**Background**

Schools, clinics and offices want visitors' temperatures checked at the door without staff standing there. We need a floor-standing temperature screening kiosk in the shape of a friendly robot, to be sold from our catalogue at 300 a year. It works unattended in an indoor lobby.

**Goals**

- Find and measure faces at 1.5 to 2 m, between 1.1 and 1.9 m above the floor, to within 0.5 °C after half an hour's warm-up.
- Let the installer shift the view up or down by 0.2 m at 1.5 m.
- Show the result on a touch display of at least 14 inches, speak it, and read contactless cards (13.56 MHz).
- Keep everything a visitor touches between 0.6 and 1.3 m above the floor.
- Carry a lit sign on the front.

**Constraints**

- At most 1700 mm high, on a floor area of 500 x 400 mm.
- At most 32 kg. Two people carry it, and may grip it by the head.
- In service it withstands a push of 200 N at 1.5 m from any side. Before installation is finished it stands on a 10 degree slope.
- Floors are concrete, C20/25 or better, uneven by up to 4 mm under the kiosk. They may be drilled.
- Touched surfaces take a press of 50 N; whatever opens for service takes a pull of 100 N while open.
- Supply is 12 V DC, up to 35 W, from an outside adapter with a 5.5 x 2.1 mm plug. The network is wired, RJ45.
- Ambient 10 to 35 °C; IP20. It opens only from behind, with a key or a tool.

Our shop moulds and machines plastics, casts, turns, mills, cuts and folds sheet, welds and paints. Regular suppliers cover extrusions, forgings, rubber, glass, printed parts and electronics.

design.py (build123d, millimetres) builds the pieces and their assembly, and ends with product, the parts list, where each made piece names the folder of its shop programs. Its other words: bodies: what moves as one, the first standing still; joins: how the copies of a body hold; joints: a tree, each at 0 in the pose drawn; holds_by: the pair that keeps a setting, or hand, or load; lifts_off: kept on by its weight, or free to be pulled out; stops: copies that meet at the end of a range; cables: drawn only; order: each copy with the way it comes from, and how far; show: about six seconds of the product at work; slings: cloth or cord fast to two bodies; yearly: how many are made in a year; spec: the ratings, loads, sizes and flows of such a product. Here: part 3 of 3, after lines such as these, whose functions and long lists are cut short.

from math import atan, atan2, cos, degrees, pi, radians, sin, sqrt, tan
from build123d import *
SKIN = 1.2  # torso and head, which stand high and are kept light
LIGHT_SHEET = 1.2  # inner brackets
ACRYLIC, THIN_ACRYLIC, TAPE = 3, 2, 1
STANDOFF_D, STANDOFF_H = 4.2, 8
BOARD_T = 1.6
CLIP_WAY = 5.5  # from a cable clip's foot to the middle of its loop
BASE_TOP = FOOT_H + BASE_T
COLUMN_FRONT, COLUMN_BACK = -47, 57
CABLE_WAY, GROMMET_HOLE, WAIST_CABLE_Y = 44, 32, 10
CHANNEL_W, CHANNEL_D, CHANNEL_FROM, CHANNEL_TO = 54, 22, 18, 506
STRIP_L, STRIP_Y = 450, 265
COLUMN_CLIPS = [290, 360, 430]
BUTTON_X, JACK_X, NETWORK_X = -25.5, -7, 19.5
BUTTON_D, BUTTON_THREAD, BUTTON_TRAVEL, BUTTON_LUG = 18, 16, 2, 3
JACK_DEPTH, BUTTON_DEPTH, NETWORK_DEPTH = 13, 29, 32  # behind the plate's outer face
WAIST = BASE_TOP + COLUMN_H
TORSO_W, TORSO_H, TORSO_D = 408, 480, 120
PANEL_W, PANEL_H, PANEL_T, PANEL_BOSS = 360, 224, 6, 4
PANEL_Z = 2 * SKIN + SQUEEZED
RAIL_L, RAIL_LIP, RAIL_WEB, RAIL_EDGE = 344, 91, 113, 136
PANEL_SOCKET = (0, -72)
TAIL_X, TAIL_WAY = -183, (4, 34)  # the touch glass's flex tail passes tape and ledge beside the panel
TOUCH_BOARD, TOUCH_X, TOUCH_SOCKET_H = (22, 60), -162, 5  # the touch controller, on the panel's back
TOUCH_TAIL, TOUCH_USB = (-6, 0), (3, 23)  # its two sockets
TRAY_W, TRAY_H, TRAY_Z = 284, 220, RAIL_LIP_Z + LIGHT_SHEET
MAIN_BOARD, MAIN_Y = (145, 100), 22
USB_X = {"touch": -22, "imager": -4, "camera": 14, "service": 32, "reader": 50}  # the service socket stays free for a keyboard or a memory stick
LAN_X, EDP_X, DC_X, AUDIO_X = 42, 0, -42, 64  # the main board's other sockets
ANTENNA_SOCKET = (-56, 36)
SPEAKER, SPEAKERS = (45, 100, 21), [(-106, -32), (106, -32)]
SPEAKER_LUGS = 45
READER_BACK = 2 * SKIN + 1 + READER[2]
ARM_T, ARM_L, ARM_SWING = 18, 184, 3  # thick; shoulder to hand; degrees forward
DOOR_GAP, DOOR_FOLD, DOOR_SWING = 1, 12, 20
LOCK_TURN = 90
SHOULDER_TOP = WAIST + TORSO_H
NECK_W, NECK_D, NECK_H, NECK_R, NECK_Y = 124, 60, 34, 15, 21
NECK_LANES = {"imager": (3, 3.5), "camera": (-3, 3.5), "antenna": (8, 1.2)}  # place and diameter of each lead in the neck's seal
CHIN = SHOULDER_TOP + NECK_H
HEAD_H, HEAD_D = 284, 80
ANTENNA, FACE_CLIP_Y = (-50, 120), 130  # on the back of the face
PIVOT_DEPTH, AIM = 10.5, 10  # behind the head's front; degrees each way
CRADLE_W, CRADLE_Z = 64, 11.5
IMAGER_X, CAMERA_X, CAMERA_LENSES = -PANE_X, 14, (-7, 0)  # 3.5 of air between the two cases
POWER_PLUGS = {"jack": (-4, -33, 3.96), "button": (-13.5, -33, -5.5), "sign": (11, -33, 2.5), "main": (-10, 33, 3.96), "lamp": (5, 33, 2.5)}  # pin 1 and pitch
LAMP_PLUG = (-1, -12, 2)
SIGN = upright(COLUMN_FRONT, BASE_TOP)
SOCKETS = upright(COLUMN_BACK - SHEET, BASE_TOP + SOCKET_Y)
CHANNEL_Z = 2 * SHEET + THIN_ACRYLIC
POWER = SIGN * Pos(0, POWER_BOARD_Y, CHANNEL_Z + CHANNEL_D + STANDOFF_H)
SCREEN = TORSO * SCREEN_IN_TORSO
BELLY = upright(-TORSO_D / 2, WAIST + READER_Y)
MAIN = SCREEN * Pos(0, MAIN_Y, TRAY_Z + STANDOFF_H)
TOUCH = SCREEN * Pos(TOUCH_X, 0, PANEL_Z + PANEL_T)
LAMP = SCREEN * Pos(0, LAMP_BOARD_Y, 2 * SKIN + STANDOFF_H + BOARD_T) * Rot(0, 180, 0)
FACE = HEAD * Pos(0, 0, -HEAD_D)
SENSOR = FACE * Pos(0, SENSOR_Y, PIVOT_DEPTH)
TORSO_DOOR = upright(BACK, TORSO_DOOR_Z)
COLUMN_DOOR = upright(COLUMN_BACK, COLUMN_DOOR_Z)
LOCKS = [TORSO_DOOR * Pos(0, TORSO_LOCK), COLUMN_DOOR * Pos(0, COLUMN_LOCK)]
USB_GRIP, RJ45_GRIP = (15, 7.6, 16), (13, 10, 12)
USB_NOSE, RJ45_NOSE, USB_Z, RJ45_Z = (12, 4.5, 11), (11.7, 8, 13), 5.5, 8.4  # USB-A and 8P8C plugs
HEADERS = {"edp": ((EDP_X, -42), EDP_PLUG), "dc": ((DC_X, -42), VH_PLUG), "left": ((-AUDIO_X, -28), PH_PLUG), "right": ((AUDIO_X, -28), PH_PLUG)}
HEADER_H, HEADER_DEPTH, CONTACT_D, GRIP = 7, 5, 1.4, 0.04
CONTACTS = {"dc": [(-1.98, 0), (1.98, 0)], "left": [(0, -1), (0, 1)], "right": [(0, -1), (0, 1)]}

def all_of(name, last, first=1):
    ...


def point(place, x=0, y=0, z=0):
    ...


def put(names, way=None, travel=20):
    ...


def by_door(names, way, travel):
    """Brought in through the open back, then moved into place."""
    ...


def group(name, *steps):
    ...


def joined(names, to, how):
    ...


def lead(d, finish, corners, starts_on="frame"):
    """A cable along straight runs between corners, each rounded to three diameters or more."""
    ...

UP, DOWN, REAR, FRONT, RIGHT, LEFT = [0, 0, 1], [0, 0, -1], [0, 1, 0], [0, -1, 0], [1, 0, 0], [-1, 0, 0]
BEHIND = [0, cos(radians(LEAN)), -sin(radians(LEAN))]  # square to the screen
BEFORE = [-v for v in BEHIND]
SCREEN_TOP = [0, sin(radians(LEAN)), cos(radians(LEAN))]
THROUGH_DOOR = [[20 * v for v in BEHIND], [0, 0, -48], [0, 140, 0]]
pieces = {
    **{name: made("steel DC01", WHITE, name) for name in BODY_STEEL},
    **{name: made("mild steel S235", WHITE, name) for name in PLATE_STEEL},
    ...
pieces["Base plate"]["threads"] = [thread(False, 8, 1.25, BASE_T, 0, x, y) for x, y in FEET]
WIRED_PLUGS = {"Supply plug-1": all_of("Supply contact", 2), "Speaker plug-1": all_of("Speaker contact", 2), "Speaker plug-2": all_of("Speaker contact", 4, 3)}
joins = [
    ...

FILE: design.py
    *joined(["Torso sill-1", "Torso strike-1"], "Torso back-1", "weld"),
    ["Cover ledge-1", "Head back-1", "weld"],
    *joined(all_of("Door hook", 2), "Torso door-1", "weld"),
    *joined(all_of("Door hook", 4, 3), "Column door-1", "weld"),
    *joined(all_of("Weld nut M8", 4) + all_of("Weld nut M16", 2), "Foot flange-1", "weld"),
    *joined(all_of("Weld nut M6", 4), "Top flange-1", "weld"),
    *joined(all_of("Weld nut M6", 8, 5), "Neck flange-1", "weld"),
    *joined(all_of("Sign stud", 6), "Sign ledge-1", "press"),
    *joined(all_of("Display stud", 4), "Display ledge-1", "press"),
    *joined(all_of("Reader stud", 4), "Reader ledge-1", "press"),
    *joined(all_of("Sensor stud", 4), "Head front-1", "press"),
    *joined(all_of("Tray stud", 2) + all_of("Lamp standoff", 2), "Display rail-1", "press"),
    *joined(all_of("Tray stud", 4, 3), "Display rail-2", "press"),
    *joined(all_of("Tray standoff", 12), "Board tray-1", "press"),
    *joined(all_of("Power standoff", 4), "Light channel-1", "press"),
    *joined(all_of("Socket clinch nut", 2), "Socket plate-1", "press"),
    *joined(all_of("Cover clinch nut", 6), "Cover ledge-1", "press"),
    *joined(all_of("Cradle clinch nut", 4), "Sensor cradle-1", "press"),
    *joined(all_of("Arm insert", 2), "Arm-1", "press"),
    *joined(all_of("Arm insert", 4, 3), "Arm-2", "press"),
    # dowels in their reamed seats
    *joined(all_of("Dowel", 2), "Base plate-1", "press"),
    *joined(all_of("Dowel", 4, 3), "Top flange-1", "press"),
    *joined(all_of("Dowel", 6, 5), "Neck flange-1", "press"),
    # the anchors' screws in their self-adhesive clips
    *joined(all_of("Anchor clip", 4), "Column shell-1", "glue"),
    *[[f"Anchor screw-{k}", f"Anchor clip-{n}", "snap"] for k in (1, 2) for n in (k, k + 2)],
    # the stays' snap hooks
    *[[f"Stay hook-{k}", eye, "linked"] for k, eye in enumerate(["Stay eye-1", "Torso strike-1", "Stay eye-2", "Column strike-1"], 1)],
    # tapes and self-adhesive parts; the chest lens, the two panes and the reader's window lie in a film of elastic glue that is not drawn
    *joined(["Glass tape-1", "Chest lens-1"], "Display ledge-1", "glue"),
    ["Glass-1", "Glass tape-1", "glue"],
    *joined(["Panel gasket-1", "Touch controller-1"], "LCD panel-1", "glue"),
    ["Face tape-1", "Head front-1", "glue"],
    *joined(["Face tape-1", "Sensor surround-1", "Antenna-1", "Cable clip-8"], "Face-1", "glue"),
    *joined(["Sign-1", "Sign ledge-1"], "Sign tape-1", "glue"),
    *joined(["Imager pane-1", "Camera pane-1"], "Sensor surround-1", "glue"),
    ["Reader window-1", "Reader ledge-1", "glue"],
    *joined(["LED strip-1", *all_of("Cable clip", 3)], "Light channel-1", "glue"),
    *joined(all_of("Cable clip", 7, 4), "Board tray-1", "glue"),
    ["Heat sink-1", "Main board-1", "glue"],
    ["Warning label-1", "Column back-1", "glue"],
    *[[contact, housing, "press"] for housing, contacts in WIRED_PLUGS.items() for contact in contacts],
    ["Network socket-1", "Socket plate-1", "snap"],
    ["Network plug-1", "Network socket-1", "snap"],
    ["Network plug-2", "Main board-1", "snap"],
    *joined([*all_of("USB plug", 4), "Panel plug-1", "Supply plug-1", *all_of("Speaker plug", 2)], "Main board-1", "press"),
]

DOORS = [("torso", 1, TORSO_DOOR), ("column", 2, COLUMN_DOOR)]


def door_steps(name, k, place):
    return [
        group(f"{name} door",
              put(f"{name.title()} door-1"), put(all_of("Door hook", 2 * k, 2 * k - 1), FRONT),
              put([f"Lock barrel-{k}", f"Lock plug-{k}"], REAR, 30), put(f"Stay eye-{k}", FRONT, 30), put(f"Lock nut-{k}", FRONT), put(f"Lock cam-{k}", FRONT),
              put(f"Cam washer-{k}", FRONT), put(f"Cam screw-{k}", FRONT)),
        {"put": [f"@{name} door"], "turn": {"at": point(place), "axis": LEFT, "angle": DOOR_SWING - 5}, "path": [[0, 0, 25], [0, 60, 0]]},
        {"put": [f"Door stay-{k}", *all_of("Stay hook", 2 * k, 2 * k - 1)], "in_place": "opened"},  # snapped on while the door is still tipped out
    ]


# Each weldment (column, torso, head, doors) is ground and powder coated after its last weld, before anything else goes into it.
order = [
    put("Base plate-1"), put(all_of("Dowel", 2), UP),
    group("foot flange", put("Foot flange-1"), put(all_of("Weld nut M8", 4) + all_of("Weld nut M16", 2), UP)),
    group("top flange", put("Top flange-1"), put(all_of("Weld nut M6", 4), DOWN), put(all_of("Dowel", 4, 3), UP)),
    group("sign ledge", put("Sign ledge-1"), put(all_of("Sign stud", 6), FRONT)),
    group("column back", put("Column back-1"), put(["Column sill-1", "Column strike-1"], FRONT)),
    group("light channel", put("Light channel-1"), put(all_of("Power standoff", 4), FRONT, 40), put("LED strip-1", FRONT, 40)),
    group("sockets", put("Socket plate-1"), put(all_of("Socket clinch nut", 2), FRONT), put(["Power button-1", "Button cap-1"], REAR, 40), put("DC jack-1", REAR),
          put("Button nut-1", FRONT, 40), put("Jack nut-1", FRONT), put("Network socket-1", FRONT), put("Network plug-1", FRONT)),
    group("column",
          put("Column shell-1"), put("@sign ledge", REAR, 110),
          put("@foot flange", DOWN), put("@top flange", UP), put("@column back", REAR, 30),
          {"put": ["Diffuser-1"], "path": [[0, 11, 0], [0, 0, -520]]}, {"put": ["@light channel"], "path": [[0, 11, 0], [0, 0, -520]]},
          put(all_of("Channel nut", 6), REAR, 110), put(all_of("Cable clip", 3), REAR, 90),
          {"put": ["@sockets"], "path": [[0, -20, 0], [0, 0, 200], [0, 85, 0]]}, put(all_of("Socket screw", 2), REAR), put("Warning label-1", REAR),
          put("Sign tape-1", FRONT), put("Sign-1", FRONT), put("Power board-1", REAR, 80), put(all_of("Power board screw", 4), REAR, 80)),
    put("@column", UP), put(all_of("Base screw", 4), DOWN, 30), by_door(all_of("Anchor jack", 2), UP, 120),
    *[group(f"foot {k}", put([f"Foot pad-{k}", f"Foot stem-{k}"]), put(f"Foot nut-{k}", UP)) for k in range(1, 5)],
    put([f"@foot {k}" for k in range(1, 5)], DOWN),
    group("display ledge", put("Display ledge-1"), put(all_of("Display stud", 4), BEFORE)),
    group("reader ledge", put("Reader ledge-1"), put(all_of("Reader stud", 4), FRONT)),
    group("torso front", put("Torso front-1"), put("@display ledge", BEHIND), put("@reader ledge", REAR)),
    group("torso back", put("Torso back-1"), put(["Torso sill-1", "Torso strike-1"], FRONT)),
    group("torso", put("Torso band-1"), {"put": ["Torso floor-1"], "path": [[0, 0, 10], [0, 120, 0]]}, {"put": ["Shoulder plate-1"], "path": [[0, 0, -10], [0, 120, 0]]},
          put("@torso front", FRONT, 60), put("@torso back", REAR, 30), put("Grommet-1", DOWN)),
    put("@torso", UP), by_door(all_of("Waist screw", 4) + all_of("Waist washer", 4), UP, 50),
    group("right arm", put("Arm-1"), put(all_of("Arm insert", 2), LEFT)),
    group("left arm", put("Arm-2"), put(all_of("Arm insert", 4, 3), RIGHT)),
    put("@right arm", RIGHT), by_door(all_of("Arm screw", 2), LEFT, 50), put("@left arm", LEFT), by_door(all_of("Arm screw", 4, 3), RIGHT, 50),
    group("neck flange", put("Neck flange-1"), put(all_of("Weld nut M6", 8, 5), UP)),
    group("neck", put("@neck flange"), put("Neck half-1", FRONT, 40), put("Neck half-2", REAR, 40), put(all_of("Dowel", 6, 5), DOWN)),
    group("head front", put("Head front-1"), put(all_of("Sensor stud", 4), FRONT)),
    group("cover ledge", put("Cover ledge-1"), put(all_of("Cover clinch nut", 6), FRONT)),
    group("head back", put("Head back-1"), put("@cover ledge", FRONT)),
    group("face", put("Face-1"), put(["Sensor surround-1", "Antenna-1", "Cable clip-8", "Face tape-1"], REAR), put(["Imager pane-1", "Camera pane-1"], FRONT)),
    group("cradle", put("Sensor cradle-1"), put(["Cradle clinch nut-1", "Cradle clinch nut-3"], RIGHT, 10), put(["Cradle clinch nut-2", "Cradle clinch nut-4"], LEFT, 10),
          put("Thermal imager-1", FRONT, 30), put("Camera-1", FRONT, 30), put(all_of("Module screw", 4), REAR)),
    group("sensor unit", put("@cradle"),
          put("Sensor yoke-1", LEFT), put(["Aim screw-1", "Aim washer-1", "Aim screw-3", "Aim washer-3"], LEFT),
          put("Sensor yoke-2", RIGHT), put(["Aim screw-2", "Aim washer-2", "Aim screw-4", "Aim washer-4"], RIGHT)),
    group("head", put("Head band-1"), put("@neck", DOWN), put("@head front", FRONT), put("@head back", REAR), put("Neck seal-1", DOWN), put("@face", FRONT),
          put("@sensor unit", REAR, 110), put(all_of("Yoke nut", 4), REAR, 90)),
    put("@head", UP), by_door(all_of("Neck screw", 4) + all_of("Neck washer", 4), DOWN, 90),
    put(["Glass tape-1", "Chest lens-1"], BEFORE), put("Glass-1", BEFORE), put("Reader window-1", FRONT),
    group("upper rail", put("Display rail-1"), put(all_of("Tray stud", 2) + all_of("Lamp standoff", 2), BEFORE), put("Lamp board-1", BEHIND), put(all_of("Lamp screw", 2), BEHIND)),
    group("lower rail", put("Display rail-2"), put(all_of("Tray stud", 4, 3), BEFORE)),
    group("display", put("LCD panel-1"), put("Panel gasket-1", BEFORE), put("Touch controller-1", BEHIND), put(["@upper rail", "@lower rail"], BEHIND), put(all_of("Panel screw", 4), BEHIND)),
    {"put": ["@display"], "path": THROUGH_DOOR}, put(all_of("Display nut", 4), BEHIND, 110),
    group("reader", put("Reader bracket-1"), put("Card reader-1", FRONT, 40), put(all_of("Reader screw", 4), REAR)),
    {"put": ["@reader"], "path": [[0, 20, 0], [0, 0, 30], [0, 120, 0]]}, put(all_of("Reader nut", 4), REAR, 130),
    group("main board", put("Main board-1"), put("Heat sink-1", BEHIND)),
    group("tray", put("Board tray-1"), put(all_of("Tray standoff", 12), BEFORE), put(all_of("Cable clip", 7, 4), BEHIND),
          put("@main board", BEHIND), put(all_of("Main board screw", 4), BEHIND), put(all_of("Speaker", 2), BEHIND), put(all_of("Speaker screw", 8), BEHIND, 30)),
    put("@tray", BEHIND, 110), put(all_of("Tray nut", 4), BEHIND, 100),
    put(all_of("USB plug", 4), SCREEN_TOP, 14), put("Network plug-2", [-v for v in SCREEN_TOP], 16),
    *[group(f"wired plug {k}", put(housing), put(contacts, BEHIND)) for k, (housing, contacts) in enumerate(WIRED_PLUGS.items(), 1)],
    put(["Panel plug-1", "@wired plug 1", "@wired plug 2", "@wired plug 3"], BEHIND, 90),
    put("Head cover-1", REAR), put(all_of("Cover screw", 6), REAR),
    *[group(f"anchor {k}", put(f"Floor anchor-{k}"), put(f"Anchor screw-{k}", UP)) for k in (1, 2)],
    put(all_of("Anchor clip", 4), REAR, 110), put(["@anchor 1", "@anchor 2"], REAR, 110),
    *[step for door in DOORS for step in door_steps(*door)],
]


def on_screen(*corners):
    return [point(SCREEN, *corner) for corner in corners]


def from_pad(name, pin):
    """A pin of one of the power board's plugs, and the corner behind it."""
    x, y, pitch = POWER_PLUGS[name]
    return [point(POWER, x + pin * pitch, y, BOARD_T + lift) for lift in (0, 22)]


def up_the_column(x):
    """Through the clips on the light channel, then through the waist grommet."""
    in_clips = COLUMN_FRONT + CHANNEL_Z + CHANNEL_D + LIGHT_SHEET + CLIP_WAY
    return [(x, in_clips, BASE_TOP + COLUMN_CLIPS[0] - 30), (x, in_clips, 560), (x, WAIST_CABLE_Y, WAIST - 60), (x, WAIST_CABLE_Y, WAIST + 60)]


def down_the_neck(x):
    return [(x, NECK_Y, CHIN + 60), (x, NECK_Y, SHOULDER_TOP - 25)]


TRAY_WAY = TRAY_Z + LIGHT_SHEET + CLIP_WAY
MAIN_Z = TRAY_Z + STANDOFF_H
PLUG_Z = {name: MAIN_Z + BOARD_T + HEADER_H - HEADER_DEPTH + housing[2] for name, (_, housing) in HEADERS.items()}
USB_END, USB_WAY = MAIN_Y + MAIN_BOARD[1] / 2 + USB_GRIP[2], MAIN_Z + USB_Z
HEADER = {name: (x, y + MAIN_Y) for name, ((x, y), _) in HEADERS.items()}
POLES = [(0, -1, "red plastic"), (1, 1, "black plastic")]  # pin, side, colour


def jack_lead(pin, side):
    pad, corner = from_pad("jack", pin)
    return [point(SOCKETS, JACK_X + 1.5 * side, 0, -JACK_DEPTH), point(SOCKETS, JACK_X + 1.5 * side, 0, -40), corner, pad]


def button_lead(pin, side):
    pad, corner = from_pad("button", pin)
    return [point(SOCKETS, BUTTON_X - BUTTON_LUG * side, 0, -BUTTON_DEPTH), point(SOCKETS, BUTTON_X - BUTTON_LUG * side, 0, -45), corner, pad]


def sign_lead(pin, side):
    x, z = POWER_PLUGS["sign"][0] + pin * POWER_PLUGS["sign"][2], CHANNEL_Z + CHANNEL_D - 1.4
    return from_pad("sign", pin) + [point(SIGN, *p) for p in ((x, 70, z + 18), (x, 7, z + 18), (2 * side, 7, z), (2 * side, STRIP_Y - STRIP_L / 2 + 1, z))]


def main_lead(pin, side):
    x, y = HEADER["dc"][0] + CONTACTS["dc"][pin][0], HEADER["dc"][1]
    return from_pad("main", pin) + up_the_column(7.5 - 2.5 * pin) + on_screen((x, -130, TRAY_WAY), (x, -72, TRAY_WAY), (x, -48, 55), (x, y, 55), (x, y, PLUG_Z["dc"]))


def lamp_lead(pin, side):
    x, y, pitch = LAMP_PLUG
    lane = TRAY_WAY + 1.7 * pin
    on_tray = on_screen((-35, -130, lane), (-35, -62, lane), (-78, -46, lane), (-78, 20, lane), (-88, 36, lane), (-88, 84, lane), (-50, RAIL_EDGE + 8 - 3 * pin, lane))
    return from_pad("lamp", pin) + up_the_column(2 - 2 * pin) + on_tray + [point(LAMP, x + pin * pitch, y, z) for z in (-14 + 4 * pin, 0)]


def speaker_lead(name, centre, side):
    x, y = HEADER[name][0], HEADER[name][1] + side
    lug = centre[0] + 2.5 * side, centre[1] + SPEAKER_LUGS
    return on_screen((x, y, PLUG_Z[name]), (x, y, 54 + side), (*lug, 54 + side), (*lug, MAIN_Z + 8))


def sensor_lead(x, name):
    """A loop that gives with the aim, then a clip that takes the lead's weight."""
    lane, usb = NECK_LANES[name][0], USB_X[name]
    loop = [point(SENSOR, x, 0, CRADLE_Z + 4), point(SENSOR, x, 0, 46), point(SENSOR, x, -40, 46)]
    in_clip = [point(FACE, -lane, FACE_CLIP_Y + y, CLIP_WAY - TAPE) for y in (24, -24)]
    return loop + in_clip + down_the_neck(lane) + on_screen((usb, USB_END + 28, USB_WAY), (usb, USB_END, USB_WAY))


# Supply: 12 V, 5 A from a regulated outside adapter -> DC jack -> power board (4 A fuse) -> power button -> 12 V rail, 2.9 A at most. Nothing is driven, so there is no stop button.
#   12 V, 2.9 A    plug "button", a Mini-Fit Jr (9 A), which mates with no other header; "jack" and "main" are JST VH, plus on pin 1 of both
#   12 V, 2.4 A    plug "main" -> main board, which feeds the panel (eDP cable with backlight cores) and both speakers (3 W amplifier)
#   12 V, 0.4 A    LED strip of the sign, plug "sign", behind a 0.75 A resettable fuse
#   12 V, 15 mA    lamp board, plug "lamp", behind the same fuse
#   5 V, 0.5 A     from each USB socket of the main board: touch controller (flex tail to the glass), thermal imager, camera, card reader; one is free
#   network        socket at the column's foot -> main board; antenna behind the face -> main board's radio
# The leads also end in keyed plugs at the maker's two boards, the panel, the touch controller, the sensors, the reader and the antenna socket; there they are drawn to the pins
cables = [
    *[lead(d, colour, route(pin, side)) for route, d in ((jack_lead, 2.2), (button_lead, 2.2), (main_lead, 2.2), (sign_lead, 1.5), (lamp_lead, 1.5)) for pin, side, colour in POLES],
    *[lead(1.5, colour, speaker_lead(name, centre, side)) for name, centre in zip(("left", "right"), SPEAKERS) for _, side, colour in POLES],
    lead(5, "#3563b5 plastic", [point(SOCKETS, NETWORK_X, 0, -NETWORK_DEPTH - RJ45_GRIP[2]), point(SOCKETS, NETWORK_X, 0, -64), point(SOCKETS, 42, 55, -62), point(SOCKETS, 42, 155, -62), *up_the_column(-6),
                                *on_screen((LAN_X, -135, TRAY_WAY), (LAN_X, -80, TRAY_WAY), (LAN_X, -54, MAIN_Z + RJ45_Z), (LAN_X, MAIN_Y - MAIN_BOARD[1] / 2 - RJ45_GRIP[2], MAIN_Z + RJ45_Z))]),
    lead(4, "black rubber", on_screen((*PANEL_SOCKET, PANEL_Z + PANEL_T + 6), (*PANEL_SOCKET, 60), (*HEADER["edp"], 60), (*HEADER["edp"], PLUG_Z["edp"]))),
    *[lead(NECK_LANES[name][1], "black rubber", sensor_lead(x, name), "sensors") for name, x in (("imager", IMAGER_X), ("camera", CAMERA_X))],
    lead(0.3, "#b8741a plastic", [point(SCREEN, TAIL_X, 0, SKIN - TAPE), point(TOUCH, TAIL_X - TOUCH_X, 0, 16), point(TOUCH, *TOUCH_TAIL, 16), point(TOUCH, *TOUCH_TAIL, TOUCH_SOCKET_H)]),
    lead(3, "black rubber", [point(TOUCH, *TOUCH_USB, TOUCH_SOCKET_H), point(TOUCH, *TOUCH_USB, 28),
                             *on_screen((-125, 60, USB_WAY + 5), (-100, USB_END + 20, USB_WAY), (USB_X["touch"], USB_END + 20, USB_WAY), (USB_X["touch"], USB_END, USB_WAY))]),
    lead(3, "black rubber", [point(BELLY, 0, 0, READER_BACK + 4), point(BELLY, 0, 0, READER_BACK + 22),
                             *on_screen((78, -140, TRAY_WAY), (78, 18, TRAY_WAY), (88, 36, TRAY_WAY), (88, USB_END + 20, USB_WAY), (USB_X["reader"], USB_END + 20, USB_WAY), (USB_X["reader"], USB_END, USB_WAY))]),
    lead(NECK_LANES["antenna"][1], "grey plastic", [point(FACE, *ANTENNA, 1.6 - TAPE), point(FACE, *ANTENNA, 30), *down_the_neck(NECK_LANES["antenna"][0]),
                               point(MAIN, *ANTENNA_SOCKET, 20), point(MAIN, *ANTENNA_SOCKET, BOARD_T + 1.3)]),
]

product = {
    "name": "Temperature screening kiosk robot",
    "yearly": 300,
    "pieces": pieces,
    "bodies": {
        "frame": ["Base plate-1"],
        "sensors": ["Sensor cradle-1", "Thermal imager-1", "Camera-1", *all_of("Module screw", 4), *all_of("Cradle clinch nut", 4),
                    *all_of("Aim washer", 4), *all_of("Aim screw", 4)],
        "button": ["Button cap-1"],
        **{f"{name} door": [f"{name.title()} door-1", *all_of("Door hook", 2 * k, 2 * k - 1), f"Lock barrel-{k}", f"Stay eye-{k}", f"Stay hook-{2 * k - 1}", f"Lock nut-{k}"] for name, k, _ in DOORS},
        **{f"{name} cam": [f"Lock plug-{k}", f"Lock cam-{k}", f"Cam washer-{k}", f"Cam screw-{k}"] for name, k, _ in DOORS},
    },
    "joins": joins,
    "joints": [
        # The aim is set once, with the head's cover off and its four screws eased.
        {"name": "aim", "type": "hinge", "on": "frame", "moves": "sensors", "at": point(SENSOR), "axis": RIGHT, "range": [-AIM, AIM], "holds_by": ["Sensor cradle-1", "Sensor yoke-1"]},
        {"name": "power", "type": "slide", "on": "frame", "moves": "button", "at": point(SOCKETS, BUTTON_X), "axis": FRONT, "range": [0, BUTTON_TRAVEL], "holds_by": ["Button cap-1", "Power button-1"]},
        # The doors have no hinge pin: they rock on their nibs until their stays are taut, and are unclipped and lifted off from there
        *[{"name": f"{name} door", "type": "hinge", "on": "frame", "moves": f"{name} door", "at": point(place), "axis": LEFT, "range": [0, DOOR_SWING],
           "lifts_off": True, "holds_by": "hand"} for name, k, place in DOORS],
        *[{"name": f"{name} lock", "type": "hinge", "on": f"{name} door", "moves": f"{name} cam", "at": point(LOCKS[k - 1]), "axis": REAR, "range": [0, LOCK_TURN],
           "holds_by": [f"Lock plug-{k}", f"Lock barrel-{k}"]} for name, k, _ in DOORS],
    ],
    "stops": [
        *[{"joint": "aim", "at": end, "between": ["Aim screw-3", "Sensor yoke-1"]} for end in (-AIM, AIM)],
        *[{"joint": "power", "at": end, "between": ["Button cap-1", "Power button-1"]} for end in (0, BUTTON_TRAVEL)],
        *[{"joint": f"{name} lock", "at": end, "between": [f"Lock plug-{k}", f"Lock barrel-{k}"]} for name, k, _ in DOORS for end in (0, LOCK_TURN)],
        *[{"joint": f"{name} door", "at": 0, "between": [f"{name.title()} door-1", f"{name.title()} strike-1"]} for name, k, _ in DOORS],
    ],
    "slings": [[f"Door stay-{k}", "frame", f"{name} door"] for name, k, _ in DOORS],
    "cables": cables,
    "order": order,
    "show": [
        {"move": {"torso door": DOOR_SWING, "column door": DOOR_SWING}, "seconds": 1},
        {"move": {"torso door": 0, "column door": 0}, "seconds": 0.9},
        {"move": {"torso lock": LOCK_TURN, "column lock": LOCK_TURN}, "seconds": 0.5},
        {"move": {"power": BUTTON_TRAVEL}, "seconds": 0.3},
        {"light": True, "seconds": 1},
        {"move": {"aim": AIM}, "seconds": 0.6},
        {"move": {"aim": -AIM}, "seconds": 1.1},
        {"move": {"aim": 0}, "seconds": 0.6},
    ],
    "spec": {"grams": 24000, "size": [TORSO_W + 2 * ARM_T, None, CHIN + HEAD_H], "volts": 12, "watts": 35, "ip": 20},
}
